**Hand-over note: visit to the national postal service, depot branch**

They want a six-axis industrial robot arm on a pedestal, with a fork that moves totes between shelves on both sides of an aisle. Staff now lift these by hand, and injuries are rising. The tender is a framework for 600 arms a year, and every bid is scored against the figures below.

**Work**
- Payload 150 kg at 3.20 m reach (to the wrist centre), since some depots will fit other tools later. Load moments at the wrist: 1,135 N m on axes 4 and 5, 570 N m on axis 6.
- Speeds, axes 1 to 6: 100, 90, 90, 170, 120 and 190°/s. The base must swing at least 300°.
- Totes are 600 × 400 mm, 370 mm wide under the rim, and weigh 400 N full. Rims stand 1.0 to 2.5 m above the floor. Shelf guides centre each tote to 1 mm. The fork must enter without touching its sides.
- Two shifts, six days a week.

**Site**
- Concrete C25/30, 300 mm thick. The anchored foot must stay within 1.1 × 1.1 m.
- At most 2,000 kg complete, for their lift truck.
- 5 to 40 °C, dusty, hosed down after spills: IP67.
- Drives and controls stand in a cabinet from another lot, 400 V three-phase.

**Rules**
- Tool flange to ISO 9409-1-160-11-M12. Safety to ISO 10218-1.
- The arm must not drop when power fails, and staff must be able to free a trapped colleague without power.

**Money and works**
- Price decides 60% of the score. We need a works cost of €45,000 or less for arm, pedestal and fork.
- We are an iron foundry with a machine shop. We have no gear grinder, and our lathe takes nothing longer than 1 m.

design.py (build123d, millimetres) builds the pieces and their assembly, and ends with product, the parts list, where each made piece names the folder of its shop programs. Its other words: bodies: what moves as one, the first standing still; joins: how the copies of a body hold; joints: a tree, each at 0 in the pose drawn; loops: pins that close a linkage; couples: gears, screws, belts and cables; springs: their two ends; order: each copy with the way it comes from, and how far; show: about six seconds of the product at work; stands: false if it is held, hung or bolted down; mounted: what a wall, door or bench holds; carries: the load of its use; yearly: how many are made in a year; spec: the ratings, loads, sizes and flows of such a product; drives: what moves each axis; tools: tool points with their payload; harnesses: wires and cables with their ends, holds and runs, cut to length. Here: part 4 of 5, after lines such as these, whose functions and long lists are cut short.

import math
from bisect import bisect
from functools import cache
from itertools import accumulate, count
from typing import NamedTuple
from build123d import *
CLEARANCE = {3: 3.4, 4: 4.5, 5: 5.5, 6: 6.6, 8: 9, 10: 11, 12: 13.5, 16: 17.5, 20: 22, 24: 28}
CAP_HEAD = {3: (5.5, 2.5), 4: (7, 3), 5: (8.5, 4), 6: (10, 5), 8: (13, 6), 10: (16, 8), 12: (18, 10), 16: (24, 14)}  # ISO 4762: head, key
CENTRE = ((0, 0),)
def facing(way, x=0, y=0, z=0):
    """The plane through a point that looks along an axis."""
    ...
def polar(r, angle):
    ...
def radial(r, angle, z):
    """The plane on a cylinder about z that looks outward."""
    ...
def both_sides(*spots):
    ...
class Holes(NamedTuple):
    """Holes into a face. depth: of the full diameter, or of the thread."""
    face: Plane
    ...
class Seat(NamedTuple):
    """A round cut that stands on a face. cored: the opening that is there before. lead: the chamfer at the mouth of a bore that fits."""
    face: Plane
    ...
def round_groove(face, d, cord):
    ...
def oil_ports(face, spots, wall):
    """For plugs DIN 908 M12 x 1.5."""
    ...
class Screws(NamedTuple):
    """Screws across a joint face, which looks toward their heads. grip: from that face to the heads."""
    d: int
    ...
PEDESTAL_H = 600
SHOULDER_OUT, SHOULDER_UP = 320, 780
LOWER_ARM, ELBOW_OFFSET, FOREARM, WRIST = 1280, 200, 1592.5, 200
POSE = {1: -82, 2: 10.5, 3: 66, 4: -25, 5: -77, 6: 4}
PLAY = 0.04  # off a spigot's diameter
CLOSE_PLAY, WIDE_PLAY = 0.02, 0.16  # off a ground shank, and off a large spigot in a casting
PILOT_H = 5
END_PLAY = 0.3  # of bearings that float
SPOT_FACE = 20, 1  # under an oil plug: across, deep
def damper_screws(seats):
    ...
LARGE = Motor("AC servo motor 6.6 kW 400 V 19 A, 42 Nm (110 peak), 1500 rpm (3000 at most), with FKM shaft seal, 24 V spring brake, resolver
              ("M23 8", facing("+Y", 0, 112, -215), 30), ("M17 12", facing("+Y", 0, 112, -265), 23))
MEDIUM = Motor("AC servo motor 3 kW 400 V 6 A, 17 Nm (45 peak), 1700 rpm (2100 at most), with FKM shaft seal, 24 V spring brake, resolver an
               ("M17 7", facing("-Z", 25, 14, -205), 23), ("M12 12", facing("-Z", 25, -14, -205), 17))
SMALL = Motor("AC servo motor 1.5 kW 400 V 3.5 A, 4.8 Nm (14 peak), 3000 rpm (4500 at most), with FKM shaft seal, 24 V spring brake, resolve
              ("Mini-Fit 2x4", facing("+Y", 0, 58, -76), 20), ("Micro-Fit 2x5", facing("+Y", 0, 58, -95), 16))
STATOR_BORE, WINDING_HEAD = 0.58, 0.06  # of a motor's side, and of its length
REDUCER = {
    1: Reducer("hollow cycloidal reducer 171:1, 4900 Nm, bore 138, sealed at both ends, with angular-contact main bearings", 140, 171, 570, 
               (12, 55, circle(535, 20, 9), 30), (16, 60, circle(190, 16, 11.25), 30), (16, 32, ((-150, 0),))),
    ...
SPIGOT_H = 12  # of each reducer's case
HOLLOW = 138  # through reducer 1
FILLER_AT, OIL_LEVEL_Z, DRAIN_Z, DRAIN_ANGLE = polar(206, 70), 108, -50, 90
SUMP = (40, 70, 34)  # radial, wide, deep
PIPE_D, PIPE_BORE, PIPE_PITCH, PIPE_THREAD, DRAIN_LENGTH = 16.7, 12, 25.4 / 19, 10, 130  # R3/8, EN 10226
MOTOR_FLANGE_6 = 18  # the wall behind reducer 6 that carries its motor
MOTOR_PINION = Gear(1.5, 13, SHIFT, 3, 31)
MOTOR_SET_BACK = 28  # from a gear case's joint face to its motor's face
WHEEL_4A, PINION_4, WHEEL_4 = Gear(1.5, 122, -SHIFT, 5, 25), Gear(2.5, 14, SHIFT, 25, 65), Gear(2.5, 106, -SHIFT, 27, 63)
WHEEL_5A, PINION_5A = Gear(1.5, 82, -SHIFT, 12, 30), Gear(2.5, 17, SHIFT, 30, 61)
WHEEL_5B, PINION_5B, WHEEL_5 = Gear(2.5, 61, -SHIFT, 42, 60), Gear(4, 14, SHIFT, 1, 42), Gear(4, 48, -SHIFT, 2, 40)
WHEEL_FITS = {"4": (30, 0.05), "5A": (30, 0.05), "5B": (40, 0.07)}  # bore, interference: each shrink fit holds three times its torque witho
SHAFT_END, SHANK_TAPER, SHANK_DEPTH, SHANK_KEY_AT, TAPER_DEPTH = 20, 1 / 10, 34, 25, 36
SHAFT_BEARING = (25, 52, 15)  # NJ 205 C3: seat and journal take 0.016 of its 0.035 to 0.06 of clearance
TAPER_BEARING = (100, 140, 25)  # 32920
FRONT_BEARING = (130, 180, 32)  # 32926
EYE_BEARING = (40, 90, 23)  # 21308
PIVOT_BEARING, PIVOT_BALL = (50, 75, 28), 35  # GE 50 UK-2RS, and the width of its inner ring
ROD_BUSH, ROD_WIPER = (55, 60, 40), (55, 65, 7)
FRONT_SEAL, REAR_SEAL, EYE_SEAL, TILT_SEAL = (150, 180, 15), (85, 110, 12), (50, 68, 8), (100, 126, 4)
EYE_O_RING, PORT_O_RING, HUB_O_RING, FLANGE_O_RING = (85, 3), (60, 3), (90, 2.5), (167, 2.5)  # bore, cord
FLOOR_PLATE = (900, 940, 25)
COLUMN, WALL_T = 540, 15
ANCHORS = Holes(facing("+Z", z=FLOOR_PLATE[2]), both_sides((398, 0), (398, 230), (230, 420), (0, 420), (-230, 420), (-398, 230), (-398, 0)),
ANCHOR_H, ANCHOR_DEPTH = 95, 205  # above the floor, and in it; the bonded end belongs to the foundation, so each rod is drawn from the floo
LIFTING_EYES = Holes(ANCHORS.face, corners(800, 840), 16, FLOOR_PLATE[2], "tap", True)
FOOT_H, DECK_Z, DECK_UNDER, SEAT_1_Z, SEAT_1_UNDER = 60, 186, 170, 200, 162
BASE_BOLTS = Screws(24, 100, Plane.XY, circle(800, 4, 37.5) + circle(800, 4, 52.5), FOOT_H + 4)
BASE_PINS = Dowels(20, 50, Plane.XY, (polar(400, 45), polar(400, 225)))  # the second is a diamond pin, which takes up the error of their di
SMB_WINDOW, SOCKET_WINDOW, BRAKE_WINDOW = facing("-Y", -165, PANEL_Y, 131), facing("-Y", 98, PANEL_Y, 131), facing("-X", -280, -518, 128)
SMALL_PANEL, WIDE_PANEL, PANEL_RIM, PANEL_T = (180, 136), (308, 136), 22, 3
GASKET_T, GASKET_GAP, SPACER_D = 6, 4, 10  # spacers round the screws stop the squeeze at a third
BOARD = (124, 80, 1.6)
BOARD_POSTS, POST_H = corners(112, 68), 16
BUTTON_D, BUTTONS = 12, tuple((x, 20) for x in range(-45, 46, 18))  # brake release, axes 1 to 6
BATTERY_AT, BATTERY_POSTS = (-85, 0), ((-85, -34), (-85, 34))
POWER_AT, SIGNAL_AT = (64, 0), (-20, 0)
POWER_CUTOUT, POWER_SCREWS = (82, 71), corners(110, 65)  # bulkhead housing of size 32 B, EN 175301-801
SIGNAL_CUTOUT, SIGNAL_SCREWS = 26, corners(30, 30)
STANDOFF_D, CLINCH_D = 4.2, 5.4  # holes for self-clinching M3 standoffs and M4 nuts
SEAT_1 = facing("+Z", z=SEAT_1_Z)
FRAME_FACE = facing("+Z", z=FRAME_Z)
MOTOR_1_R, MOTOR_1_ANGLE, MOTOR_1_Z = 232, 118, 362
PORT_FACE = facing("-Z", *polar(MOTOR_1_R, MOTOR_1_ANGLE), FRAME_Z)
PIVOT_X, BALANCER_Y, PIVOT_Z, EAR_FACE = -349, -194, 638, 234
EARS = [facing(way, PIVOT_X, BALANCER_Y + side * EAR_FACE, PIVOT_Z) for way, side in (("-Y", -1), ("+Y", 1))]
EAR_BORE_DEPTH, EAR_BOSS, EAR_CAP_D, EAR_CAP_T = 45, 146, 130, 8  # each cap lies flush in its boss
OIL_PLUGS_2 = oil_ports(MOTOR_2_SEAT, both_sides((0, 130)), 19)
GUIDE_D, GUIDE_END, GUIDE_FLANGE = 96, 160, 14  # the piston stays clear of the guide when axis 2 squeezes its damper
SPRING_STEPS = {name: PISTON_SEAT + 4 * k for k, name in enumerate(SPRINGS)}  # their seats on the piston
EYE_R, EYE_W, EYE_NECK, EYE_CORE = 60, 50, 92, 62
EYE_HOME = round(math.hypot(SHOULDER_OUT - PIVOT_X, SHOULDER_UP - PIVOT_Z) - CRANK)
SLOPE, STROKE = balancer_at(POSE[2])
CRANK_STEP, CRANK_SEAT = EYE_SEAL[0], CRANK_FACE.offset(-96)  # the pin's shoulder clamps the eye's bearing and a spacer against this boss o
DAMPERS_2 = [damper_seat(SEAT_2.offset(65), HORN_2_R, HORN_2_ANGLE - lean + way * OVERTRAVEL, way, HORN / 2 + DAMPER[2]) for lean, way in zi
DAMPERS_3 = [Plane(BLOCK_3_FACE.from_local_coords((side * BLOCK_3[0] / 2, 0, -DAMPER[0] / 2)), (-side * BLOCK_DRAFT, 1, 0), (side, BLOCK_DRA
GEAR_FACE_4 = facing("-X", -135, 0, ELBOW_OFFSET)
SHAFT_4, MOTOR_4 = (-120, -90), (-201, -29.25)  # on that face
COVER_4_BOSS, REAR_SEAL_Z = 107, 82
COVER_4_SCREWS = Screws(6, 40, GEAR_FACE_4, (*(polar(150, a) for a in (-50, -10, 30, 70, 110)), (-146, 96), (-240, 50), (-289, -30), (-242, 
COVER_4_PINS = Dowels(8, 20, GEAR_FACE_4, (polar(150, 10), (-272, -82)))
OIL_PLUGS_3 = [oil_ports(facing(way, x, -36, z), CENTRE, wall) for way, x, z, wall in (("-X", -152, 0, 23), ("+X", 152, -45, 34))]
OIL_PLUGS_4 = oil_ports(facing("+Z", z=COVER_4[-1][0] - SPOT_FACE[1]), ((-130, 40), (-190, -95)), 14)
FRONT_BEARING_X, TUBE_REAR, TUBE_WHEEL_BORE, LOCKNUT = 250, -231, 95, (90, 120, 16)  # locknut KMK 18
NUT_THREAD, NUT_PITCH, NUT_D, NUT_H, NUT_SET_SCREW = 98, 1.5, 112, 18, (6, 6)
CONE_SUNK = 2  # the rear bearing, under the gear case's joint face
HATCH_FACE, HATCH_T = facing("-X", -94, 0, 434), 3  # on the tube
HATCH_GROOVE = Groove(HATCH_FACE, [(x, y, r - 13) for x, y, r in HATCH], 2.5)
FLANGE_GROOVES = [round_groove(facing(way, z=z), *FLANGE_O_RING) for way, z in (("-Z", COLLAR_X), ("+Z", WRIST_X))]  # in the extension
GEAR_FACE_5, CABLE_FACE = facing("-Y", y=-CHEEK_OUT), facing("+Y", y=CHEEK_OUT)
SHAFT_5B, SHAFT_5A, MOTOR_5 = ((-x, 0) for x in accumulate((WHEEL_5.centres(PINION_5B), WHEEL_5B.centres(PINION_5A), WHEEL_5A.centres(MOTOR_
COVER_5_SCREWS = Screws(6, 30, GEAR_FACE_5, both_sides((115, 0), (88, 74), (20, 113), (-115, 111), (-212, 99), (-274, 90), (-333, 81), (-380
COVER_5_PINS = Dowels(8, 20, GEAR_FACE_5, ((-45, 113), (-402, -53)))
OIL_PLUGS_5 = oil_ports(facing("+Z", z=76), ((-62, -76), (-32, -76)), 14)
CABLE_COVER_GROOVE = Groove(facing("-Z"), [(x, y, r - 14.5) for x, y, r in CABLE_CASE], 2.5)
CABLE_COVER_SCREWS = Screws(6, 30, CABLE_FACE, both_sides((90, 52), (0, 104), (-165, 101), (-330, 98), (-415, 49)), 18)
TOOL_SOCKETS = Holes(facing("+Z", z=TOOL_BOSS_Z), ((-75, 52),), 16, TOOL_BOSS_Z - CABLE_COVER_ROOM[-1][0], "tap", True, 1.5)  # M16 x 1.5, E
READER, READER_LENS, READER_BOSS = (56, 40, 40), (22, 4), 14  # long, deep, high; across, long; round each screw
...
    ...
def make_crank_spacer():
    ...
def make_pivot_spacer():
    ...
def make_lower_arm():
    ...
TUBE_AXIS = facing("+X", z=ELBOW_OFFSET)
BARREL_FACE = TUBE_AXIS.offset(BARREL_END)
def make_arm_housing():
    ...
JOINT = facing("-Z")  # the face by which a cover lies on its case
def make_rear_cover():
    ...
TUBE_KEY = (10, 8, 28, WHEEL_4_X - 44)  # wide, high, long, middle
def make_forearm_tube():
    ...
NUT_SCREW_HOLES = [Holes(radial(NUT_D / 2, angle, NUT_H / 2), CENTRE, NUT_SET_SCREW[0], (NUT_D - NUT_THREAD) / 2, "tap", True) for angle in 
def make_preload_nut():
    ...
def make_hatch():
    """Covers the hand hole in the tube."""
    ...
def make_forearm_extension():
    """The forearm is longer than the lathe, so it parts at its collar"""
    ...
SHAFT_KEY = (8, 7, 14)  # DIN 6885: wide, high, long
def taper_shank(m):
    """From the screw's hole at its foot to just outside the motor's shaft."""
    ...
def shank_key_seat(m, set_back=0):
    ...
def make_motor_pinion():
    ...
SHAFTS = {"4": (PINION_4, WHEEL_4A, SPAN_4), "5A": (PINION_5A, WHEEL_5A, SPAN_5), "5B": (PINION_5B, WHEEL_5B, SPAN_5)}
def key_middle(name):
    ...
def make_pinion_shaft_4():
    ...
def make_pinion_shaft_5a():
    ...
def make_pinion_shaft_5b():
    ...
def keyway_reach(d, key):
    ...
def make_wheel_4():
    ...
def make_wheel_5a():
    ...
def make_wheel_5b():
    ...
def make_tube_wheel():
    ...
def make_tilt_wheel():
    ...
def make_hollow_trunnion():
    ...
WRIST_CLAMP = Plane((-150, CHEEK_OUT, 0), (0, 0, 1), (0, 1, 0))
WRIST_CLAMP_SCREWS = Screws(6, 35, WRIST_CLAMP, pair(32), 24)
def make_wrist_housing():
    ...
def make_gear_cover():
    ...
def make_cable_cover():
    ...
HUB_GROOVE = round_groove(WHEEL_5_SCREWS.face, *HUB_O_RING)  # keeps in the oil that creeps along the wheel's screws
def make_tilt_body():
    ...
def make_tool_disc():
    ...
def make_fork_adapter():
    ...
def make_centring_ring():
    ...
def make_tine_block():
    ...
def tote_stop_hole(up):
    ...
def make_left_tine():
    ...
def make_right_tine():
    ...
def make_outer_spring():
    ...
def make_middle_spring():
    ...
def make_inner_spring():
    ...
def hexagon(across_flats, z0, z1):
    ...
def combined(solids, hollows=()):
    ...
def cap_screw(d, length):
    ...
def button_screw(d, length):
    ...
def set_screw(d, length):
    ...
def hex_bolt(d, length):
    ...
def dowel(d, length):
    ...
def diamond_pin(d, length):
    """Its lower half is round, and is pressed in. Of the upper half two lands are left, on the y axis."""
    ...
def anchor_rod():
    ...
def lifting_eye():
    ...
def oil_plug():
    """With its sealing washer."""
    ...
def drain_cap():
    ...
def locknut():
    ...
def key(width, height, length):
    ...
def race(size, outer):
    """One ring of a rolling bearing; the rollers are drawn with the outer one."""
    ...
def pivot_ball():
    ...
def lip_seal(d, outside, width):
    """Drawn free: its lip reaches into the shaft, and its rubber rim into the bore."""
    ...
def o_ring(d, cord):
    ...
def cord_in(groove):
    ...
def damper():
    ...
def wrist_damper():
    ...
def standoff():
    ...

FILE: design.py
def blind_nut():
    return turned([(2, -1.4), (CLINCH_D / 2, -1.4), (CLINCH_D / 2, 0), (4, 0), (4, 3), (2.9, 3), (2.9, 11), (0, 11), (0, 8), (2, 8)])


def clamp_block(size, holes, bundle):
    """Both halves of a split block."""
    with BuildPart() as part:
        Box(*size, align=(Align.CENTER, Align.CENTER, Align.MIN))
        fillet(part.edges().filter_by(Axis.Z), 5)
        add(ring(0, bundle, -size[1], size[1], facing("+Y", z=size[2] / 2)), mode=Mode.SUBTRACT)
        machine(holes)
    return part.part


def cable_clamp(bundle):
    return clamp_block(CLAMP, CLAMP_SCREWS["frame arm"].clear(Plane.XY), BUNDLE[bundle])


ARM_CLAMP_THREADS = ARM_CLAMP_SCREWS[0].tapped(JOINT)


def cable_entry():
    ways = [Holes(facing("+Z", z=ENTRY[2]), [(x, 0)], d, ENTRY[2], through=True) for x, d in ENTRY_BORES.values()]
    return machined(pad(Plane.XY, *ENTRY[:2], 0, ENTRY[2], 5, 0), ENTRY_SCREWS.clear(Plane.XY), *ways)


def earth_bar():
    return machined(pad(Plane.XY, *EARTH_BAR[:2], 0, EARTH_BAR[2], 1, 0), EARTH_BAR_SCREWS.clear(Plane.XY))


def gland_plate():
    return machined(ring(BUNDLE["Wrist"], GLAND_PLATE[0], 0, GLAND_PLATE[1]), REAR_GLAND_SCREWS.clear(Plane.XY))


def panel_socket(screws, body_size):
    """A flange on the connector plate, with the insert behind it; its seal and contacts are left off"""
    w, h = (2 * v + 12 for v in screws[0])
    return machined(combined([pad(Plane.XY, w, h, 0, 6, 4, 0), pad(Plane.XY, *body_size, 20, 1, 7, 0)]), SOCKET_SCREWS._replace(spots=screws).clear(Plane.XY))


POWER_GLAND, SIGNAL_GLAND = Plane((-12, -30, 52), z_dir=(-0.3, -0.83, 0.47)), Plane((0, 0, 45), z_dir=(0, -0.87, 0.5))
GLAND_LENGTH = 50


def power_plug():
    """The lever that locks it on its socket is left off"""
    with BuildPart() as part:
        add([pad(facing("+Z", z=16), *POWER_CUTOUT, 10, 0, 8, 0), pad(facing("+Z", z=85), 88, 82, 71, 0, 22, 0.05)])
        fillet(part.edges().group_by(Axis.Z)[-1], 18)
        add(ring(0, 36, 0, GLAND_LENGTH, POWER_GLAND))
    return part.part


def signal_plug():
    return combined([ring(0, 28, 6, 62), ring(0, 22, 0, GLAND_LENGTH, SIGNAL_GLAND)])


def tool_socket():
    return combined([ring(0, 16, -12, 0), hexagon(20, 0, 4), ring(0, 12, 4, 12)])


def code_reader():
    lens = ring(0, READER_LENS[0], -1, READER_LENS[1], facing("-Y", 0, -READER[1] / 2, READER[2] / 2))
    return machined(combined([pad(Plane.XY, *READER[:2], 0, READER[2], 4, 0), lens]), READER_SCREWS.clear(Plane.XY))


def battery():
    return machined(combined([pad(Plane.XY, 36, 80, 0, 2, 4, 0), pad(Plane.XY, 36, 54, 0, 20, 6, 0)]), Holes(facing("+Z", z=2), both_sides((0, BATTERY_POSTS[1][1])), CLEARANCE[3], 2, through=True))


def brake_button():
    return turned([(0, 0), (BUTTON_D / 2, 0), (BUTTON_D / 2, POST_H), (7, POST_H), (7, POST_H + 1.5), (4.5, POST_H + 1.5), (4.5, POST_H + 3), (0, POST_H + 3)])


# ---------------------------------------------------------------- motors

PILOT_FACE = facing("+Z", z=PILOT_H - 1)


def motor_stations(m):
    """From the flange backward: where the winding starts and ends, the rear bearing ends, the brake ends, and the resolver ends."""
    return [-round(m.length * share) for share in (0.12, 0.67, 0.74, 0.88, 0.96)]


def motor_case(m):
    flats, (front, rear, shield, brake, resolver) = m.side - 4, motor_stations(m)
    room, race_r, neck = 0.43 * m.side, m.shaft, m.shaft / 2 + 0.05
    with BuildPart() as part:
        with BuildSketch():
            Rectangle(m.side, m.side)
            Circle(m.across_corners / 2, mode=Mode.INTERSECT)
        extrude(amount=-m.flange)
        for z0, z1, across in ((-m.flange, front, flats), (front, rear, flats - 4), (rear, -m.length, flats)):
            with BuildSketch(facing("+Z", z=z0)):
                RegularPolygon(across / 2, 8, major_radius=False, rotation=22.5)
            extrude(amount=z1 - z0)
        chamfer(part.edges().group_by(Axis.Z)[0], m.side / 25)
        add([ring(0, m.pilot - PLAY, 0, PILOT_FACE.origin.Z), *(ring(0, d, -27, 0, mouth) for _, mouth, d in (m.power, m.signal))])
        add(turned([(0, PILOT_H), (neck, PILOT_H), (neck, front + rear - shield), (race_r, front + rear - shield), (race_r, front), (room, front), (room, rear), (race_r, rear), (race_r, shield),
                    (0.8 * room, shield), (0.8 * room, brake), (neck + 12, brake), (neck + 12, resolver), (0, resolver)]), mode=Mode.SUBTRACT)
        machine(m.screws(JOINT).clear(), round_groove(Plane.XY, *m.o_ring), bore(PILOT_FACE, *m.seal))
    return part.part


def motor_stator(m):
    front, rear = motor_stations(m)[:2]
    inside, outside, heads = STATOR_BORE * m.side / 2, 0.43 * m.side, WINDING_HEAD * m.length
    return turned([(inside + 3, front - 2), (outside - 4, front - 2), (outside - 4, front - heads), (outside, front - heads), (outside, rear + heads), (outside - 4, rear + heads),
                   (outside - 4, rear + 2), (inside + 3, rear + 2), (inside + 3, rear + heads), (inside, rear + heads), (inside, front - heads), (inside + 3, front - heads)])


def draw_thread(m):
    return next(DRAW_SCREWS[k] for k, (motor, _) in MOTORS.items() if motor is m).tapped()


def motor_rotor(m):
    (front, rear, *_, resolver), r, magnets, heads = motor_stations(m), m.shaft / 2, STATOR_BORE * m.side / 2 - 0.8, WINDING_HEAD * m.length
    with BuildPart() as part:
        add(turned([(0, SHAFT_END - TAPER_DEPTH), m.taper(TAPER_DEPTH), m.taper(0), (r, SHAFT_END), (r, front - heads), (magnets, front - heads),
                    (magnets, rear + heads), (r, rear + heads), (r, resolver + 1), (0, resolver + 1)]))
        with Locations((0, 0, SHAFT_END)):
            Box(keyway_reach(2 * m.taper(SHANK_KEY_AT)[0], m.key), m.key[0], SHANK_DEPTH, align=(Align.MIN, Align.CENTER, Align.MAX), mode=Mode.SUBTRACT)
        machine(draw_thread(m))
    return part.part


def motor_bearing(m):
    _, rear, shield = motor_stations(m)[:3]
    return ring(m.shaft + 0.06, 2 * m.shaft, 0, rear - shield)


def motor_seal(m):
    """Keeps the gear oil out of the bearings and the brake."""
    return lip_seal(m.shaft, *m.seal)


def motor_brake(m):
    shield, brake = motor_stations(m)[2:4]
    return ring(m.shaft + 1, 0.64 * m.side, brake + 2, shield)


def motor_resolver(m):
    brake, resolver = motor_stations(m)[3:]
    return ring(m.shaft + 1, m.shaft + 24.1, resolver, brake)


# ---------------------------------------------------------------- reducers

def reducer_races(r):
    """Half the radial size and the whole axial size of a main bearing, and where the front one ends."""
    return round(r.carrier_d / 32), round((r.back + r.top) / 7), r.top - 8


SUMP_R = REDUCER[1].body_d / 2 - 4
DRAIN_PORT = Holes(radial(SUMP_R, DRAIN_ANGLE, DRAIN_Z), CENTRE, PIPE_D, PIPE_THREAD + 4, "tap", True, PIPE_PITCH)
OIL_PLUGS_1 = [oil_ports(facing("+Z", *FILLER_AT, REDUCER[1].out), CENTRE, 14), oil_ports(radial(MOTOR_1_R + 38, MOTOR_1_ANGLE, OIL_LEVEL_Z), CENTRE, 23)]  # in the carrier: filler, level


def case_threads(k):
    r = REDUCER[k]
    plugs = [oil_ports(radial(r.body_d / 2, a, (r.case_screws[3] + r.top) / 2 + 2), CENTRE, 11) for a in (90, 270)]
    return {1: [DRAIN_PORT], 6: [*plugs, SMALL.screws(facing("-Z", z=-r.back - MOTOR_FLANGE_6)).tapped()]}.get(k, [])


def with_sump(case):
    """A passage on each side of the drain port leads the oil from the lower main bearing, round the seal, into the sump."""
    (long, wide, deep), top = SUMP, -REDUCER[1].back
    with BuildPart() as part:
        add(ring(2 * (SUMP_R - long), 2 * SUMP_R, top - deep, top))
        add(pad(DRAIN_PORT.face, 3 * deep, wide, 2 * long, 1, draft=0), mode=Mode.INTERSECT)
        add(case)
        add(pad(DRAIN_PORT.face.offset(-DRAIN_PORT.depth), 18, wide - 16, long / 2, r=4, draft=0), mode=Mode.SUBTRACT)
        for side in (-1, 1):
            with BuildSketch(Plane.XZ.rotated((0, 0, DRAIN_ANGLE + 4.5 * side))), Locations((SUMP_R, top)):
                Polygon((-18, -26), (-3, -26), (-3, 16), (-14, 16), (-14, 8), (-10, 8), (-10, -16), (-18, -16), align=None)
            extrude(amount=5, both=True, mode=Mode.SUBTRACT)
    return part.part


def reducer_case(k):
    r = REDUCER[k]
    (depth, width, front), body_r, inside, flange = reducer_races(r), r.body_d / 2, r.carrier_d / 2, r.case_screws[3]
    rear = [(inside + depth, -r.back), (body_r - 4, -r.back)]
    if k == 6:
        rear = [rear[0], (SMALL.pilot / 2, -r.back), (SMALL.pilot / 2, -r.back - MOTOR_FLANGE_6), (body_r - 4, -r.back - MOTOR_FLANGE_6)]
    spigot, floor = body_r - WIDE_PLAY / 2, r.o_ring[0] / 2
    groove = [(radius, z - SPIGOT_H / 2) for radius, z in ((spigot, -2), (floor, -2), (floor, 2), (spigot, 2)) if k > 1]
    case = turned([*rear, (body_r - 4, -SPIGOT_H), (body_r - 1, -SPIGOT_H), (spigot, 1 - SPIGOT_H), *groove, (spigot, 0), (r.flange_d / 2, 0), (r.flange_d / 2, flange), (body_r, flange), (body_r, r.top),
                   (inside + depth, r.top), (inside + depth, front - width), (inside + 0.05, front - width), (inside + 0.05, 8 - r.back + width), (inside + depth, 8 - r.back + width)])
    return machined(with_sump(case) if k == 1 else case, r.case_on(Plane.XY).clear(), *case_threads(k))


def carrier_threads(k):
    return REDUCER[k].link_on(facing("+Z", z=REDUCER[k].out)).tapped()


def reducer_carrier(k):
    """The two-part carrier with its cranks, spur gears and cycloid discs."""
    r, motor = REDUCER[k], MOTORS[k][0]
    (depth, width, front), rim, hole = reducer_races(r), r.carrier_d / 2, HOLLOW / 2 * (k == 1)
    seats = [p for z in (8 - r.back, front - width) for p in ((rim, z), (rim - depth, z), (rim - depth, z + width), (rim, z + width))]
    with BuildPart() as part:
        add(turned([(hole, 1 - r.back), (rim, 1 - r.back), *seats, (rim, r.out), ((r.pilot - PLAY) / 2, r.out), ((r.pilot - PLAY) / 2, r.out + PILOT_H - 1), (r.pilot / 2 - 1, r.out + PILOT_H), (hole, r.out + PILOT_H)]))
        if k == 1:
            port = facing("+Z", *polar(MOTOR_1_R, MOTOR_1_ANGLE))
            add([ring(2 * rim - 20, 500, r.top + 2, r.out), ring(0, 80, r.top + 2, r.out, port)])
            add(ring(0, motor.shank + 8, r.top + 5, r.out, port), mode=Mode.SUBTRACT)
            filler, level = OIL_PLUGS_1
            machine(round_groove(port.offset(r.out), *PORT_O_RING), filler, Holes(filler.face, CENTRE, 10, r.out - front, through=True), level, Seat(level.face, SPOT_FACE[0], 3))
        else:
            add(ring(0, motor.shank + 10, -r.back, 32 - r.back), mode=Mode.SUBTRACT)
        machine(carrier_threads(k), r.dowel_on(facing("+Z", z=r.out)).below())
    return part.part


def input_gear(k):
    motor, reach, screw = MOTORS[k][0], INPUT_REACH[k], DRAW_SCREWS[k]
    shank, r, well, seat = taper_shank(motor), motor.shank / 2 + 3.5, CAP_HEAD[screw.d][0] / 2 + 0.5, screw.face.origin.Z + screw.grip
    with BuildPart() as part:
        add(turned([*shank, (r, SHAFT_END + 6), (r, reach - 1), (r - 1, reach), (well, reach), (well, seat), (shank[0][0], seat)]))
        add(shank_key_seat(motor), mode=Mode.SUBTRACT)
    return part.part


# ---------------------------------------------------------------- the links' frames in the pose

BASE = Pos(0, 0, PEDESTAL_H)
FRAME = BASE * Rot(Z=90 + POSE[1])
LOWER = FRAME * Pos(SHOULDER_OUT, 0, SHOULDER_UP) * Rot(Y=POSE[2])
HOUSING = LOWER * Pos(0, 0, LOWER_ARM) * Rot(Y=POSE[3])
FORE = HOUSING * Pos(0, 0, ELBOW_OFFSET) * Rot(X=POSE[4])
TUBE = FORE * facing("+X").location
HAND = FORE * Pos(FOREARM, 0, 0)
TILT = HAND * Rot(Y=POSE[5])
TOOL = TILT * Rot(X=POSE[6]) * facing("+X").location
BALANCER = FRAME * Pos(PIVOT_X, BALANCER_Y, PIVOT_Z) * Rot(Y=90 - SLOPE)
ROD_AT = BALANCER * Pos(0, 0, STROKE)
EYE = ROD_AT * Plane((0, 0, EYE_HOME), (0, 0, 1), (0, -1, 0)).location
LINKS = {"base": BASE, "frame": FRAME, "lower arm": LOWER, "arm housing": HOUSING, "forearm": HAND, "tilt body": TILT, "tool": TOOL, "balancer": BALANCER, "rod": ROD_AT}
CHAIN = list(LINKS)  # axis k turns CHAIN[k] on CHAIN[k - 1]
MOTOR_LINK = {1: "frame", 2: "frame", 3: "arm housing", 4: "arm housing", 5: "forearm", 6: "tilt body"}
SOCKET_TURN = {1: 0, 2: 90, 3: -90, 4: 0, 5: 0, 6: 90}
MOTOR_AT = {k: LINKS[MOTOR_LINK[k]] * flipped(seat).location * Rot(Z=SOCKET_TURN[k]) for k, (_, seat) in MOTORS.items()}
GEARS_4, GEARS_5 = HOUSING * GEAR_FACE_4.location, HAND * GEAR_FACE_5.location


def in_mesh(case, angle, *stages):
    """Places along a gear train, from the output wheel at its angle back to the motor. A stage is (wheel, pinion, the pinion's spot)."""
    spot, places = (0, 0), [case * Rot(Z=angle)]
    for wheel, pinion, next_spot in stages:
        line = math.degrees(math.atan2(next_spot[1] - spot[1], next_spot[0] - spot[0]))
        angle, spot = line + 180 + (180 - (angle - line) * wheel.teeth) / pinion.teeth, next_spot
        places.append(case * Pos(*spot) * Rot(Z=angle))
    return places


TRAIN_4 = in_mesh(GEARS_4, 180 - POSE[4], (WHEEL_4, PINION_4, SHAFT_4), (WHEEL_4A, MOTOR_PINION, MOTOR_4))
TRAIN_5 = in_mesh(GEARS_5, -POSE[5], (WHEEL_5, PINION_5B, SHAFT_5B), (WHEEL_5B, PINION_5A, SHAFT_5A), (WHEEL_5A, MOTOR_PINION, MOTOR_5))
ROTOR_AT = MOTOR_AT | {4: TRAIN_4[-1] * Pos(0, 0, -MOTOR_SET_BACK), 5: TRAIN_5[-1] * Pos(0, 0, -MOTOR_SET_BACK)}
SHAFT_AT = {"4": TRAIN_4[1], "5A": TRAIN_5[2], "5B": TRAIN_5[1]}


# ---------------------------------------------------------------- the body and the place of each copy

def on(link, face=Plane.XY, spots=CENTRE, z=0):
    return [(link, LINKS[link] * face.location * Pos(x, y, z)) for x, y in spots]


def across(link, *patterns, frame=None):
    return [(link, (frame or LINKS[link]), pattern) for pattern in patterns]


def behind(window, depth=POST_H):
    """Looks into the base, so far behind the outer face of the window's plate."""
    return flipped(window.offset(GASKET_GAP + PANEL_T - depth))


TINE_AT = {up: TOOL * Pos(0, -TINE_DROP, TINE_ROOT) * Rot(Z=turn) * Pos(TINE_GAP / 2, 0) for up, turn in ((1, 0), (-1, 180))}
GEAR_CASE_PINS = {"arm housing": COVER_4_PINS, "forearm": COVER_5_PINS}
FASTENERS = {
    "Base bolt": ("ISO4017", across("base", BASE_BOLTS)),
    "Base pin": ("ISO2338", across("base", BASE_PINS.first())),
    "Base diamond pin": ("diamond", across("base", BASE_PINS.diamond())),
    "Panel screw": ("ISO7380", across("base", SMB_SCREWS, SOCKET_PLATE_SCREWS, BRAKE_SCREWS)),
    "Socket screw": ("ISO4762", across("base", SOCKET_SCREWS)),
    "Board screw": ("ISO4762", across("base", *(Screws(3, 8, behind(window), BOARD_POSTS, BOARD[2]) for window in (SMB_WINDOW, BRAKE_WINDOW)), Screws(3, 8, behind(SOCKET_WINDOW), BATTERY_POSTS, 2))),
    "Stop pin screw": ("ISO4762", across("base", STOP_PIN_SCREW)),
    **{f"Reducer {k} screw": ("ISO4762", across(CHAIN[k - 1], CASE_SCREWS[k])) for k in REDUCER},
    **{f"Carrier {k} screw": ("ISO4762", across(CHAIN[k - (k == 3)], LINK_SCREWS[k])) for k in REDUCER},
    **{f"Carrier {k} pin": ("diamond", across(CHAIN[k - (k == 3)], LINK_PINS[k].diamond())) for k in REDUCER},
    "Reducer 3 screw": ("ISO4762", across("arm housing", CASE_SCREWS[3])),
    **{f"Motor {k} screw": ("ISO4762", across(MOTOR_LINK[k], MOTOR_SCREWS[k])) for k in MOTORS},
    **{f"Pinion {k} screw": ("ISO4762", across(f"rotor {k}", DRAW_SCREWS[k], frame=ROTOR_AT[k])) for k in REDUCER},
    "Motor pinion screw": ("ISO4762", [p for k in MOTOR_AXES["Medium"] for p in across(f"rotor {k}", DRAW_SCREWS[k], frame=ROTOR_AT[k])]),
    "Balancer pin screw": ("ISO4762", across("balancer", *TRUNNION_SCREWS)),
    "Crank screw": ("ISO4762", across("lower arm", CRANK_SCREW)),
    "Lid screw": ("ISO4762", across("balancer", LID_SCREWS)),
    "Guide screw": ("ISO4762", across("balancer", GUIDE_SCREWS)),
    "Cap screw": ("ISO7380", across("balancer", LID_CAP_SCREWS) + across("tilt body", TILT_CAP_SCREWS) + across("forearm", HATCH_SCREWS, frame=TUBE)),
    "Entry screw": ("ISO4762", across("base", ENTRY_SCREWS)),
    "Earth bar screw": ("ISO4762", across("base", EARTH_BAR_SCREWS)),
    "Guard screw": ("ISO4762", across("base", GUARD_SCREWS)),
    "Damper screw": ("ISO4762", across("frame", *damper_screws(DAMPERS_2)) + across("lower arm", *damper_screws(DAMPERS_3))),
    "Earth screw": ("ISO4762", across("base", EARTH_SCREW)),
    "Arm clamp screw": ("ISO4762", across("lower arm", *ARM_CLAMP_SCREWS)),
    "Clamp screw": ("ISO4762", [p for name, screws in CLAMP_SCREWS.items() for p in across(CLAMP_LINK[name.split()[0]], screws)]),
    "Wrist clamp screw": ("ISO4762", across("forearm", WRIST_CLAMP_SCREWS)),
    "Gland screw": ("ISO4762", across("arm housing", REAR_GLAND_SCREWS) + across("forearm", FRONT_GLAND_SCREWS, frame=TUBE)),
    "Gear cover screw": ("ISO4762", across("arm housing", COVER_4_SCREWS)),
    "Wrist cover screw": ("ISO4762", across("forearm", COVER_5_SCREWS)),
    "Gear case pin": ("ISO2338", [p for link, pins in GEAR_CASE_PINS.items() for p in across(link, pins.first())]),
    "Gear case diamond pin": ("diamond", [p for link, pins in GEAR_CASE_PINS.items() for p in across(link, pins.diamond(pins.spots[0]))]),
    "Tilt wheel pin": ("diamond", across("tilt body", WHEEL_5_PINS.first().diamond(), WHEEL_5_PINS.diamond())),
    "Cable cover screw": ("ISO4762", across("forearm", CABLE_COVER_SCREWS)),

    "Forearm screw": ("ISO4762", across("forearm", COLLAR_SCREWS, WRIST_SCREWS, frame=TUBE)),
    "Flange pin": ("diamond", across("forearm", COLLAR_PIN.diamond(), WRIST_PIN.diamond(), frame=TUBE)),
    "Tool pin": ("diamond", across("tool", ADAPTER_PIN.diamond())),
    "Tilt wheel screw": ("ISO4762", across("tilt body", WHEEL_5_SCREWS)),
    "Trunnion screw": ("ISO4762", across("tilt body", HOLLOW_TRUNNION_SCREWS)),
    "Adapter screw": ("ISO4762", across("tool", ADAPTER_SCREWS)),
    "Block screw": ("ISO4762", across("tool", *BLOCK_SCREWS)),
    "Tine screw": ("ISO7380", across("tool", *TINE_SCREWS)),
    "Reader screw": ("ISO4762", across("forearm", READER_SCREWS, frame=HAND * CABLE_FACE.location)),
    "Grease screw": ("ISO4026", across("rod", *(Screws(6, 8, port.face.offset(-GREASE_SCREW_SUNK), CENTRE, 0) for port in GREASE_PORTS), frame=EYE)),
}
PLACES = {name: [(link, frame * place) for link, frame, pattern in patterns for place in pattern.places()] for name, (_, patterns) in FASTENERS.items()}

SHAFT_BEARINGS = [(name, place * Pos(0, 0, z)) for name, place in SHAFT_AT.items() for z in (-SHAFT_BEARING[2], SHAFTS[name][2])]
TAPER_BEARINGS = [("arm housing", "forearm", GEARS_4 * Pos(0, 0, -CONE_SUNK - TAPER_BEARING[2])), *(("forearm", "tilt body", HAND * face.offset(-TAPER_BEARING[2]).location) for face in (GEAR_FACE_5, CABLE_FACE))]
PLATE_FACE = SOCKET_SCREWS.face
PLACES |= {
    "Floor plate": [("base", Pos())],
    "Pedestal wall": [("base", Rot(Z=90 * k) * facing("-Y", 0, WALL_T - COLUMN / 2, FLOOR_PLATE[2]).location) for k in range(4)],
    "Top plate": on("base", z=-TOP_FACE.origin.Z),
    "Lifting eye": [("base", Pos(x, y, FLOOR_PLATE[2]) * Rot(Z=30)) for x, y in LIFTING_EYES.spots],
    **{name: [("base", Pos(x, y, z)) for x, y in ANCHORS.spots] for name, z in (("Anchor stud", ANCHOR_H), ("Anchor washer", FLOOR_PLATE[2]), ("Anchor nut", FLOOR_PLATE[2] + 3))},
    "Base": on("base"),
    "Base washer": on("base", spots=BASE_BOLTS.spots, z=FOOT_H),
    "Cable entry gland": on("base", ENTRY_FACE),
    "Stop pin": on("base", STOP_PIN_SCREW.face),
    "Small gasket": [p for window in (SMB_WINDOW, BRAKE_WINDOW) for p in on("base", window, z=GASKET_GAP - GASKET_T)],
    "Wide gasket": on("base", SOCKET_WINDOW, z=GASKET_GAP - GASKET_T),
    "Spacer": [p for screws in (SMB_SCREWS, SOCKET_PLATE_SCREWS, BRAKE_SCREWS) for p in on("base", screws.face, screws.spots)],
    "Blind nut": [("base", BASE * flipped(at(screws.face.offset(-PANEL_T), spot)).location) for screws in (SOCKET_SCREWS, GUARD_SCREWS) for spot in screws.spots],
    "Board cover": on("base", SMB_WINDOW, z=GASKET_GAP),
    "Brake panel": on("base", BRAKE_WINDOW, z=GASKET_GAP),
    "Connector plate": on("base", SOCKET_WINDOW, z=GASKET_GAP),
    "Standoff": [p for window, posts in ((SMB_WINDOW, BOARD_POSTS), (BRAKE_WINDOW, BOARD_POSTS), (SOCKET_WINDOW, BATTERY_POSTS)) for p in on("base", behind(window, 0), posts)],
    "Measurement board": on("base", behind(SMB_WINDOW)),
    "Brake board": on("base", behind(BRAKE_WINDOW)),
    "Brake button": on("base", flipped(behind(BRAKE_WINDOW)), BUTTONS),
    "Button nut": on("base", flipped(behind(BRAKE_WINDOW, PANEL_T)), BUTTONS),
    "Button guard": on("base", GUARD_SCREWS.face),
    "Earth bar": on("base", EARTH_BAR_FACE),
    "Battery": on("base", behind(SOCKET_WINDOW), [BATTERY_AT]),
    **{f"{name} {half}": on("base", PLATE_FACE, [spot]) for name, spot in (("Power", POWER_AT), ("Signal", SIGNAL_AT)) for half in ("socket", "plug")},
    "Frame": on("frame"),
    "Cable sleeve": on("frame", FRAME_FACE),
    "Port ring": on("frame", flipped(PORT_FACE)),
    "Port O-ring": on("frame", round_groove(flipped(PORT_FACE), *PORT_O_RING).seat()),
    "Ear cap": [p for ear in EARS for p in on("frame", ear)],
    "Pivot bearing outer": [p for ear in EARS for p in on("frame", ear, z=-EAR_BORE_DEPTH)],
    "Pivot bearing inner": [("balancer", FRAME * ear.offset(-EAR_BORE_DEPTH).location) for ear in EARS],
    "Pivot pin": [p for screws in TRUNNION_SCREWS for p in on("balancer", screws.face)],
    "Pivot spacer": [p for face in TRUNNIONS for p in on("balancer", face)],
    "Balancer housing": on("balancer"),
    "Balancer lid": on("balancer", LID_SCREWS.face),
    "Dome cap": on("balancer", LID_CAP_SCREWS.face) + on("tilt body", TILT_CAP_SCREWS.face),
    "Guide sleeve": on("balancer"),
    "Rod bush": on("balancer", z=GUIDE_END) + on("balancer", z=WIPER_SEAT - ROD_BUSH[2]),
    "Rod wiper": on("balancer", z=WIPER_SEAT),
    **{f"{name} spring": on("balancer", z=seat + STROKE) for name, seat in SPRING_STEPS.items()},
    "Piston": on("rod"),
    "Pull rod": on("rod"),
    "Rod eye": [("rod", EYE)],
    "Eye cover": [("rod", EYE * Pos(0, 0, EYE_BEARING[2] / 2))],
    "Eye O-ring": [("rod", EYE * Pos(0, 0, EYE_BEARING[2] / 2 + 6))],
    "Eye seal": [("rod", EYE * Rot(X=turn) * Pos(0, 0, EYE_W / 2 - EYE_SEAL[2])) for turn in (180, 0)],
    "Eye bearing outer": [("rod", EYE * Pos(0, 0, -EYE_BEARING[2] / 2))],
    "Eye bearing inner": [("lower arm", EYE * Pos(0, 0, -EYE_BEARING[2] / 2))],
    "Lower arm": on("lower arm"),
    "Crank pin": on("lower arm", CRANK_SCREW.face),
    "Crank spacer": on("lower arm", CRANK_SEAT),
    "Damper": [p for link, seats in (("frame", DAMPERS_2), ("lower arm", DAMPERS_3)) for seat in seats for p in on(link, seat)],
    "Wrist damper": [p for seat in DAMPERS_5 for p in on("forearm", seat)],
    "Inner clamp": [p for face in ARM_CLAMPS for p in on("lower arm", flipped(face))],
    **{f"{bundle} cable clamp": [p for name, (size, face) in CLAMPS.items() if size == bundle for p in on(CLAMP_LINK[name.split()[0]], face)] for bundle in BUNDLE},
    "Tilt cable clamp": on("forearm", WRIST_CLAMP),
    "Gland plate": on("arm housing", REAR_GLAND_SCREWS.face) + [("forearm", TUBE * FRONT_GLAND_SCREWS.face.location)],
    "Arm housing": on("arm housing"),
    "Rear cover": on("arm housing", GEAR_FACE_4),
    "Rear seal": on("arm housing", GEAR_FACE_4, z=REAR_SEAL_Z),
    "Front seal": on("arm housing", BARREL_FACE, z=-FRONT_SEAL[2]),
    "Front bearing outer": on("arm housing", TUBE_AXIS, z=FRONT_BEARING_X),
    "Front bearing inner": [("forearm", TUBE * Pos(0, 0, FRONT_BEARING_X))],
    "Taper bearing outer": [(outer, place) for outer, _, place in TAPER_BEARINGS],
    "Taper bearing inner": [(inner, place) for _, inner, place in TAPER_BEARINGS],
    "Shaft bearing outer": [(MOTOR_LINK[int(name[0])], place) for name, place in SHAFT_BEARINGS],
    "Shaft bearing inner": [(f"shaft {name}", place * Pos(0, 0, -END_PLAY * (k % 2))) for k, (name, place) in enumerate(SHAFT_BEARINGS)],
    **{f"{piece} {name}": [(f"shaft {name}", place)] for name, place in SHAFT_AT.items() for piece in ("Pinion shaft", "Wheel")},
    "Shaft key": [(f"shaft {name}", place * Pos(WHEEL_FITS[name][0] / 2, 0, key_middle(name))) for name, place in SHAFT_AT.items()],
    "Motor pinion": [("rotor 4", TRAIN_4[-1]), ("rotor 5", TRAIN_5[-1])],
    "Forearm tube": [("forearm", TUBE)],
    "Tube key": [("forearm", TUBE * Pos(TUBE_WHEEL_BORE / 2, 0, TUBE_KEY[3]))],
    "Preload nut": [("forearm", TRAIN_4[0] * Pos(0, 0, -CONE_SUNK))],
    "Preload nut screw": [("forearm", TRAIN_4[0] * Pos(0, 0, -CONE_SUNK) * hole.face.offset(NUT_SET_SCREW[1] - hole.depth).location) for hole in NUT_SCREW_HOLES],
    "Tube wheel": [("forearm", TRAIN_4[0])],
    "Locknut": [("forearm", TRAIN_4[0] * Pos(0, 0, WHEEL_4.z1))],
    "Hatch": [("forearm", TUBE * HATCH_FACE.location)],
    "Hatch O-ring": [("forearm", TUBE * HATCH_GROOVE.seat().location)],
    "Flange O-ring": [("forearm", TUBE * groove.seat().location) for groove in FLANGE_GROOVES],
    "Forearm extension": [("forearm", TUBE)],
    "Wrist housing": on("forearm"),
    "Gear cover": on("forearm", GEAR_FACE_5),
    "Cable cover": on("forearm", CABLE_FACE),
    "Cover O-ring": [("forearm", HAND * CABLE_FACE.location * CABLE_COVER_GROOVE.seat().location)],
    "Tool socket": on("forearm", CABLE_FACE, TOOL_SOCKETS.spots, TOOL_SOCKETS.face.origin.Z),
    "Code reader": on("forearm", Plane(CABLE_FACE.location * READER_SCREWS.face.location)),
    "Tilt seal": [p for face in (GEAR_FACE_5, CABLE_FACE) for p in on("forearm", flipped(face.offset(-TAPER_BEARING[2])))],
    "Tilt body": on("tilt body"),
    "Tilt wheel": on("tilt body", GEAR_FACE_5),
    "Hollow trunnion": on("tilt body", CABLE_FACE),
    "Shim": on("tilt body", HOLLOW_TRUNNION_SCREWS.face),
    "Hub O-ring": on("tilt body", HUB_GROOVE.seat()),
    "Tool disc": on("tool"),
    "Centring ring": on("tool", TOOL_FACE),
    "Fork adapter": on("tool", TOOL_FACE),
    "Tine block": [("tool", place * Pos(0, 0, WRIST + ADAPTER_T - TINE_ROOT)) for place in TINE_AT.values()],
    "Left tine": [("tool", TINE_AT[1])],
    "Right tine": [("tool", TINE_AT[-1])],
    "Tote stop": [("tool", place * tote_stop_hole(up).face.offset(-TINE[2]).location) for up, place in TINE_AT.items()],
    "Oil plug": [*(p for link, plugs in (("frame", OIL_PLUGS_2), *(("arm housing", plug) for plug in OIL_PLUGS_3)) for p in on(link, plugs.face, plugs.spots)),
                 *on("arm housing", GEAR_FACE_4, OIL_PLUGS_4.spots, OIL_PLUGS_4.face.origin.Z), *on("forearm", GEAR_FACE_5, OIL_PLUGS_5.spots, OIL_PLUGS_5.face.origin.Z),
                 *(("frame", FRAME * SEAT_1.location * plug.face.location) for plug in OIL_PLUGS_1), *(("tilt body", TILT * SEAT_6.location * plug.face.location) for plug in case_threads(6)[:2])],
    **{name: [("base", BASE * SEAT_1.location * DRAIN_PORT.face.offset(z).location)] for name, z in (("Drain pipe", -PIPE_THREAD), ("Drain cap", DRAIN_LENGTH - 2 * PIPE_THREAD))},
}
for k, r in REDUCER.items():
    fixed, turning = (CHAIN[k], CHAIN[k - 1]) if k == 3 else (CHAIN[k - 1], CHAIN[k])
    seat, (_, width, front) = CASE_SCREWS[k].face, reducer_races(r)
    PLACES |= {f"Reducer {k} case": on(fixed, seat), f"Reducer {k} carrier": on(turning, LINK_FACES[k], z=-r.out), f"Reducer {k} input gear": [(f"rotor {k}", ROTOR_AT[k])],
               f"Reducer {k} main bearing": on(fixed, seat, z=8 - r.back) + on(fixed, seat, z=front - width), f"Reducer {k} seal": on(fixed, seat, z=front + 1)}
    if k == 1:
        PLACES["Reducer 1 seal"] += on(fixed, flipped(seat), z=r.back - 7)
    else:
        PLACES[f"Reducer {k} O-ring"] = on(fixed, seat, z=-SPIGOT_H / 2)
for size, axes in MOTOR_AXES.items():
    front, _, shield = motor_stations(MOTORS[axes[0]][0])[:3]
    key_r, key_z = MOTORS[axes[0]][0].taper(SHANK_KEY_AT)
    PLACES |= {f"{size} motor {part}": [(MOTOR_LINK[k], MOTOR_AT[k]) for k in axes] for part in ("case", "stator", "brake", "resolver")}
    PLACES |= {f"{size} motor bearing": [(MOTOR_LINK[k], MOTOR_AT[k] * Pos(0, 0, z)) for k in axes for z in (front, shield)], f"{size} motor rotor": [(f"rotor {k}", ROTOR_AT[k]) for k in axes],
               f"{size} motor seal": [(MOTOR_LINK[k], MOTOR_AT[k] * flipped(PILOT_FACE).location) for k in axes],
               f"{size} O-ring": [(MOTOR_LINK[k], MOTOR_AT[k] * round_groove(Plane.XY, *MOTORS[k][0].o_ring).seat().location) for k in axes],
               f"{size} pinion key": [(f"rotor {k}", ROTOR_AT[k] * Pos(key_r, 0, key_z)) for k in axes]}


def placed(name, piece):
    return [place * piece for _, place in PLACES[name]]


def fasteners(name):
    standard, patterns = FASTENERS[name]
    maker = {"ISO4762": cap_screw, "ISO7380": button_screw, "ISO4026": set_screw, "ISO4017": hex_bolt, "ISO2338": dowel, "diamond": diamond_pin}[standard]
    return placed(name, maker(*patterns[0][2][:2]))


def main_bearing(k):
    depth, width, _ = reducer_races(REDUCER[k])
    return ring(REDUCER[k].carrier_d - 2 * depth + 0.06, REDUCER[k].carrier_d + 2 * depth, 0.03, width - 0.03)


def reducer_seal(k):
    return lip_seal(REDUCER[k].carrier_d, REDUCER[k].carrier_d + 2 * reducer_races(REDUCER[k])[0], 6)


if __name__ == "__main__":
    assembly = Compound(children=[
        *placed("Floor plate", make_floor_plate()),  # Floor plate
        *placed("Pedestal wall", make_pedestal_wall()),  # Pedestal wall
        *placed("Top plate", make_top_plate()),  # Top plate
        *placed("Lifting eye", lifting_eye()),  # Lifting eye
        *placed("Anchor stud", anchor_rod()),  # Anchor stud
        *placed("Anchor washer", ring(21, 37, 0, 3)),  # Anchor washer
        *placed("Anchor nut", combined(hexagon(30, 0, 18), ring(0, 20, 0, 18))),  # Anchor nut
        *placed("Base", make_base()),  # Base
        *placed("Base washer", ring(25, 44, 0, 4)),  # Base washer
        *fasteners("Base bolt"),  # Base bolt
        *fasteners("Base pin"),  # Base pin
        *fasteners("Base diamond pin"),  # Base diamond pin
        *placed("Stop pin", make_stop_pin()),  # Stop pin
        *placed("Small gasket", make_small_gasket()),  # Small gasket
        *placed("Wide gasket", make_wide_gasket()),  # Wide gasket
        *placed("Board cover", make_board_cover()),  # Board cover
        *placed("Brake panel", make_brake_panel()),  # Brake panel
        *placed("Button guard", make_button_guard()),  # Button guard
        *fasteners("Guard screw"),  # Guard screw
        *placed("Connector plate", make_connector_plate()),  # Connector plate
        *placed("Measurement board", make_measurement_board()),  # Measurement board
        *placed("Brake board", make_brake_board()),  # Brake board
        *placed("Standoff", standoff()),  # Standoff
        *placed("Blind nut", blind_nut()),  # Blind nut
        *placed("Spacer", ring(6.4, SPACER_D, 0, GASKET_GAP)),  # Spacer
        *placed("Button nut", combined(hexagon(14, -2, 0), ring(0, BUTTON_D, -2, 0))),  # Button nut
        *placed("Brake button", brake_button()),  # Brake button
        *placed("Battery", battery()),  # Battery
        *placed("Power socket", panel_socket(POWER_SCREWS, [size - 2 for size in POWER_CUTOUT])),  # Power socket
        *placed("Power plug", power_plug()),  # Power plug
        *placed("Signal socket", panel_socket(SIGNAL_SCREWS, (21, 21))),  # Signal socket
        *placed("Signal plug", signal_plug()),  # Signal plug
        *fasteners("Stop pin screw"),  # Stop pin screw
        *fasteners("Panel screw"),  # Panel screw
        *fasteners("Socket screw"),  # Socket screw
        *fasteners("Board screw"),  # Board screw
        *placed("Frame", make_frame()),  # Frame
        *placed("Cable sleeve", make_cable_sleeve()),  # Cable sleeve
        *placed("Port ring", make_port_ring()),  # Port ring
        *placed("Ear cap", make_ear_cap()),  # Ear cap
        *placed("Pivot pin", make_pivot_pin()),  # Pivot pin
        *placed("Pivot spacer", make_pivot_spacer()),  # Pivot spacer
        *placed("Balancer housing", make_balancer_housing()),  # Balancer housing
        *placed("Balancer lid", make_balancer_lid()),  # Balancer lid
        *placed("Dome cap", make_dome_cap()),  # Dome cap
        *placed("Guide sleeve", make_guide_sleeve()),  # Guide sleeve
        *placed("Outer spring", make_outer_spring()),  # Outer spring
        *placed("Middle spring", make_middle_spring()),  # Middle spring
        *placed("Inner spring", make_inner_spring()),  # Inner spring
        *placed("Piston", make_piston()),  # Piston
        *placed("Pull rod", make_pull_rod()),  # Pull rod
        *placed("Rod eye", make_rod_eye()),  # Rod eye
        *placed("Eye cover", make_eye_cover()),  # Eye cover
        *placed("Pivot bearing outer", race(PIVOT_BEARING, True)),  # Pivot bearing outer
        *placed("Pivot bearing inner", pivot_ball()),  # Pivot bearing inner
        *placed("Rod bush", ring(*ROD_BUSH[:2], 0, ROD_BUSH[2])),  # Rod bush
        *placed("Rod wiper", lip_seal(*ROD_WIPER)),  # Rod wiper
        *placed("Eye O-ring", o_ring(*EYE_O_RING)),  # Eye O-ring
        *placed("Eye seal", lip_seal(*EYE_SEAL)),  # Eye seal
        *placed("Eye bearing outer", race(EYE_BEARING, True)),  # Eye bearing outer
        *placed("Eye bearing inner", race(EYE_BEARING, False)),  # Eye bearing inner
        *fasteners("Balancer pin screw"),  # Balancer pin screw
        *fasteners("Crank screw"),  # Crank screw
        *fasteners("Lid screw"),  # Lid screw
        *fasteners("Guide screw"),  # Guide screw
        *fasteners("Cap screw"),  # Cap screw
        *fasteners("Grease screw"),  # Grease screw
        *placed("Lower arm", make_lower_arm()),  # Lower arm
        *placed("Crank pin", make_crank_pin()),  # Crank pin
        *placed("Crank spacer", make_crank_spacer()),  # Crank spacer
        *placed("Damper", damper()),  # Damper
        *fasteners("Damper screw"),  # Damper screw
        *placed("Wrist damper", wrist_damper()),  # Wrist damper
        *placed("Arm housing", make_arm_housing()),  # Arm housing
        *placed("Rear cover", make_rear_cover()),  # Rear cover
        *placed("Forearm tube", make_forearm_tube()),  # Forearm tube
        *placed("Hatch", make_hatch()),  # Hatch
        *placed("Forearm extension", make_forearm_extension()),  # Forearm extension
        *placed("Tube wheel", make_tube_wheel()),  # Tube wheel
        *placed("Pinion shaft 4", make_pinion_shaft_4()),  # Pinion shaft 4
        *placed("Wheel 4", make_wheel_4()),  # Wheel 4
        *placed("Motor pinion", make_motor_pinion()),  # Motor pinion
        *fasteners("Motor pinion screw"),  # Motor pinion screw
        *placed("Preload nut", make_preload_nut()),  # Preload nut
        *placed("Preload nut screw", set_screw(*NUT_SET_SCREW)),  # Preload nut screw
        *placed("Rear seal", lip_seal(*REAR_SEAL)),  # Rear seal
        *placed("Front seal", lip_seal(*FRONT_SEAL)),  # Front seal
        *placed("Front bearing outer", race(FRONT_BEARING, True)),  # Front bearing outer
        *placed("Front bearing inner", race(FRONT_BEARING, False)),  # Front bearing inner
        *placed("Taper bearing outer", race(TAPER_BEARING, True)),  # Taper bearing outer
        *placed("Taper bearing inner", race(TAPER_BEARING, False)),  # Taper bearing inner
        *placed("Shaft bearing outer", race(SHAFT_BEARING, True)),  # Shaft bearing outer
        *placed("Shaft bearing inner", race(SHAFT_BEARING, False)),  # Shaft bearing inner
        *placed("Shaft key", key(*SHAFT_KEY)),  # Shaft key
        *placed("Tube key", key(*TUBE_KEY[:3])),  # Tube key
        *placed("Locknut", locknut()),  # Locknut
        *placed("Oil plug", oil_plug()),  # Oil plug
        *placed("Drain pipe", ring(PIPE_BORE, PIPE_D, 0, DRAIN_LENGTH)),  # Drain pipe
        *placed("Drain cap", drain_cap()),  # Drain cap
        *fasteners("Gear cover screw"),  # Gear cover screw
        *fasteners("Gear case pin"),  # Gear case pin
        *fasteners("Gear case diamond pin"),  # Gear case diamond pin
        *fasteners("Forearm screw"),  # Forearm screw
        *fasteners("Flange pin"),  # Flange pin
        *placed("Wrist housing", make_wrist_housing()),  # Wrist housing
        *placed("Gear cover", make_gear_cover()),  # Gear cover
        *placed("Cable cover", make_cable_cover()),  # Cable cover
        *placed("Pinion shaft 5A", make_pinion_shaft_5a()),  # Pinion shaft 5A
        *placed("Wheel 5A", make_wheel_5a()),  # Wheel 5A
        *placed("Pinion shaft 5B", make_pinion_shaft_5b()),  # Pinion shaft 5B
        *placed("Wheel 5B", make_wheel_5b()),  # Wheel 5B
        *placed("Tilt wheel", make_tilt_wheel()),  # Tilt wheel
        *placed("Hollow trunnion", make_hollow_trunnion()),  # Hollow trunnion
        *placed("Tilt body", make_tilt_body()),  # Tilt body
        *placed("Tool disc", make_tool_disc()),  # Tool disc
        *placed("Tilt seal", lip_seal(*TILT_SEAL)),  # Tilt seal
        *placed("Tool socket", tool_socket()),  # Tool socket
        *placed("Code reader", code_reader()),  # Code reader
        *fasteners("Reader screw"),  # Reader screw
        *fasteners("Cable cover screw"),  # Cable cover screw
        *fasteners("Wrist cover screw"),  # Wrist cover screw
        *fasteners("Tilt wheel screw"),  # Tilt wheel screw
        *fasteners("Tilt wheel pin"),  # Tilt wheel pin
        *fasteners("Trunnion screw"),  # Trunnion screw
        *placed("Centring ring", make_centring_ring()),  # Centring ring
        *placed("Fork adapter", make_fork_adapter()),  # Fork adapter
        *placed("Tine block", make_tine_block()),  # Tine block
        *placed("Left tine", make_left_tine()),  # Left tine
        *placed("Right tine", make_right_tine()),  # Right tine
        *placed("Tote stop", dowel(*TOTE_STOP)),  # Tote stop
        *fasteners("Tool pin"),  # Tool pin
        *fasteners("Adapter screw"),  # Adapter screw
        *fasteners("Block screw"),  # Block screw
        *fasteners("Tine screw"),  # Tine screw
        *placed("Reducer 1 case", reducer_case(1)),  # Reducer 1 case
        *placed("Reducer 1 carrier", reducer_carrier(1)),  # Reducer 1 carrier
        *placed("Reducer 1 main bearing", main_bearing(1)),  # Reducer 1 main bearing
        *placed("Reducer 1 seal", reducer_seal(1)),  # Reducer 1 seal
        *placed("Reducer 1 input gear", input_gear(1)),  # Reducer 1 input gear
        *fasteners("Pinion 1 screw"),  # Pinion 1 screw
        *fasteners("Reducer 1 screw"),  # Reducer 1 screw
        *fasteners("Carrier 1 screw"),  # Carrier 1 screw
        *fasteners("Carrier 1 pin"),  # Carrier 1 pin
        *placed("Reducer 2 case", reducer_case(2)),  # Reducer 2 case
        *placed("Reducer 2 carrier", reducer_carrier(2)),  # Reducer 2 carrier
        *placed("Reducer 2 main bearing", main_bearing(2)),  # Reducer 2 main bearing
        *placed("Reducer 2 seal", reducer_seal(2)),  # Reducer 2 seal
        *placed("Reducer 2 input gear", input_gear(2)),  # Reducer 2 input gear
        *fasteners("Pinion 2 screw"),  # Pinion 2 screw
        *fasteners("Reducer 2 screw"),  # Reducer 2 screw
        *fasteners("Carrier 2 screw"),  # Carrier 2 screw
        *fasteners("Carrier 2 pin"),  # Carrier 2 pin
        *placed("Reducer 3 case", reducer_case(3)),  # Reducer 3 case
        *placed("Reducer 3 carrier", reducer_carrier(3)),  # Reducer 3 carrier
        *placed("Reducer 3 main bearing", main_bearing(3)),  # Reducer 3 main bearing
        *placed("Reducer 3 seal", reducer_seal(3)),  # Reducer 3 seal
        *placed("Reducer 3 input gear", input_gear(3)),  # Reducer 3 input gear
        *fasteners("Pinion 3 screw"),  # Pinion 3 screw
        *fasteners("Reducer 3 screw"),  # Reducer 3 screw
        *fasteners("Carrier 3 screw"),  # Carrier 3 screw
        *fasteners("Carrier 3 pin"),  # Carrier 3 pin
        *placed("Reducer 6 case", reducer_case(6)),  # Reducer 6 case
        *placed("Reducer 6 carrier", reducer_carrier(6)),  # Reducer 6 carrier
        *placed("Reducer 6 main bearing", main_bearing(6)),  # Reducer 6 main bearing
        *placed("Reducer 6 seal", reducer_seal(6)),  # Reducer 6 seal
        *placed("Reducer 6 input gear", input_gear(6)),  # Reducer 6 input gear
        *fasteners("Pinion 6 screw"),  # Pinion 6 screw
        *fasteners("Reducer 6 screw"),  # Reducer 6 screw
        *fasteners("Carrier 6 screw"),  # Carrier 6 screw
        *fasteners("Carrier 6 pin"),  # Carrier 6 pin
        *placed("Large motor case", motor_case(LARGE)),  # Large motor case
        *placed("Large motor stator", motor_stator(LARGE)),  # Large motor stator

        *placed("Large motor rotor", motor_rotor(LARGE)),  # Large motor rotor
        *placed("Large motor bearing", motor_bearing(LARGE)),  # Large motor bearing
        *placed("Large motor seal", motor_seal(LARGE)),  # Large motor seal
        *placed("Large motor brake", motor_brake(LARGE)),  # Large motor brake
        *placed("Large motor resolver", motor_resolver(LARGE)),  # Large motor resolver
        *placed("Large pinion key", key(*LARGE.key)),  # Large pinion key
        *placed("Large O-ring", o_ring(*LARGE.o_ring)),  # Large O-ring
        *placed("Medium motor case", motor_case(MEDIUM)),  # Medium motor case
        *placed("Medium motor stator", motor_stator(MEDIUM)),  # Medium motor stator
        *placed("Medium motor rotor", motor_rotor(MEDIUM)),  # Medium motor rotor
        *placed("Medium motor bearing", motor_bearing(MEDIUM)),  # Medium motor bearing
        *placed("Medium motor seal", motor_seal(MEDIUM)),  # Medium motor seal
        *placed("Medium motor brake", motor_brake(MEDIUM)),  # Medium motor brake
        *placed("Medium motor resolver", motor_resolver(MEDIUM)),  # Medium motor resolver
        *placed("Medium pinion key", key(*MEDIUM.key)),  # Medium pinion key
        *placed("Medium O-ring", o_ring(*MEDIUM.o_ring)),  # Medium O-ring
        *placed("Small motor case", motor_case(SMALL)),  # Small motor case
        *placed("Small motor stator", motor_stator(SMALL)),  # Small motor stator
        *placed("Small motor rotor", motor_rotor(SMALL)),  # Small motor rotor
        *placed("Small motor bearing", motor_bearing(SMALL)),  # Small motor bearing
        *placed("Small motor seal", motor_seal(SMALL)),  # Small motor seal
        *placed("Small motor brake", motor_brake(SMALL)),  # Small motor brake
        *placed("Small motor resolver", motor_resolver(SMALL)),  # Small motor resolver
        *placed("Small pinion key", key(*SMALL.key)),  # Small pinion key
        *placed("Small O-ring", o_ring(*SMALL.o_ring)),  # Small O-ring
        *fasteners("Motor 1 screw"),  # Motor 1 screw
        *fasteners("Motor 2 screw"),  # Motor 2 screw
        *fasteners("Motor 3 screw"),  # Motor 3 screw
        *fasteners("Motor 4 screw"),  # Motor 4 screw
        *fasteners("Motor 5 screw"),  # Motor 5 screw
        *fasteners("Motor 6 screw"),  # Motor 6 screw
        *placed("Reducer 2 O-ring", o_ring(*REDUCER[2].o_ring)),  # Reducer 2 O-ring
        *placed("Reducer 3 O-ring", o_ring(*REDUCER[3].o_ring)),  # Reducer 3 O-ring
        *placed("Reducer 6 O-ring", o_ring(*REDUCER[6].o_ring)),  # Reducer 6 O-ring
        *placed("Port O-ring", o_ring(*PORT_O_RING)),  # Port O-ring
        *placed("Hub O-ring", o_ring(*HUB_O_RING)),  # Hub O-ring
        *placed("Cover O-ring", cord_in(CABLE_COVER_GROOVE)),  # Cover O-ring
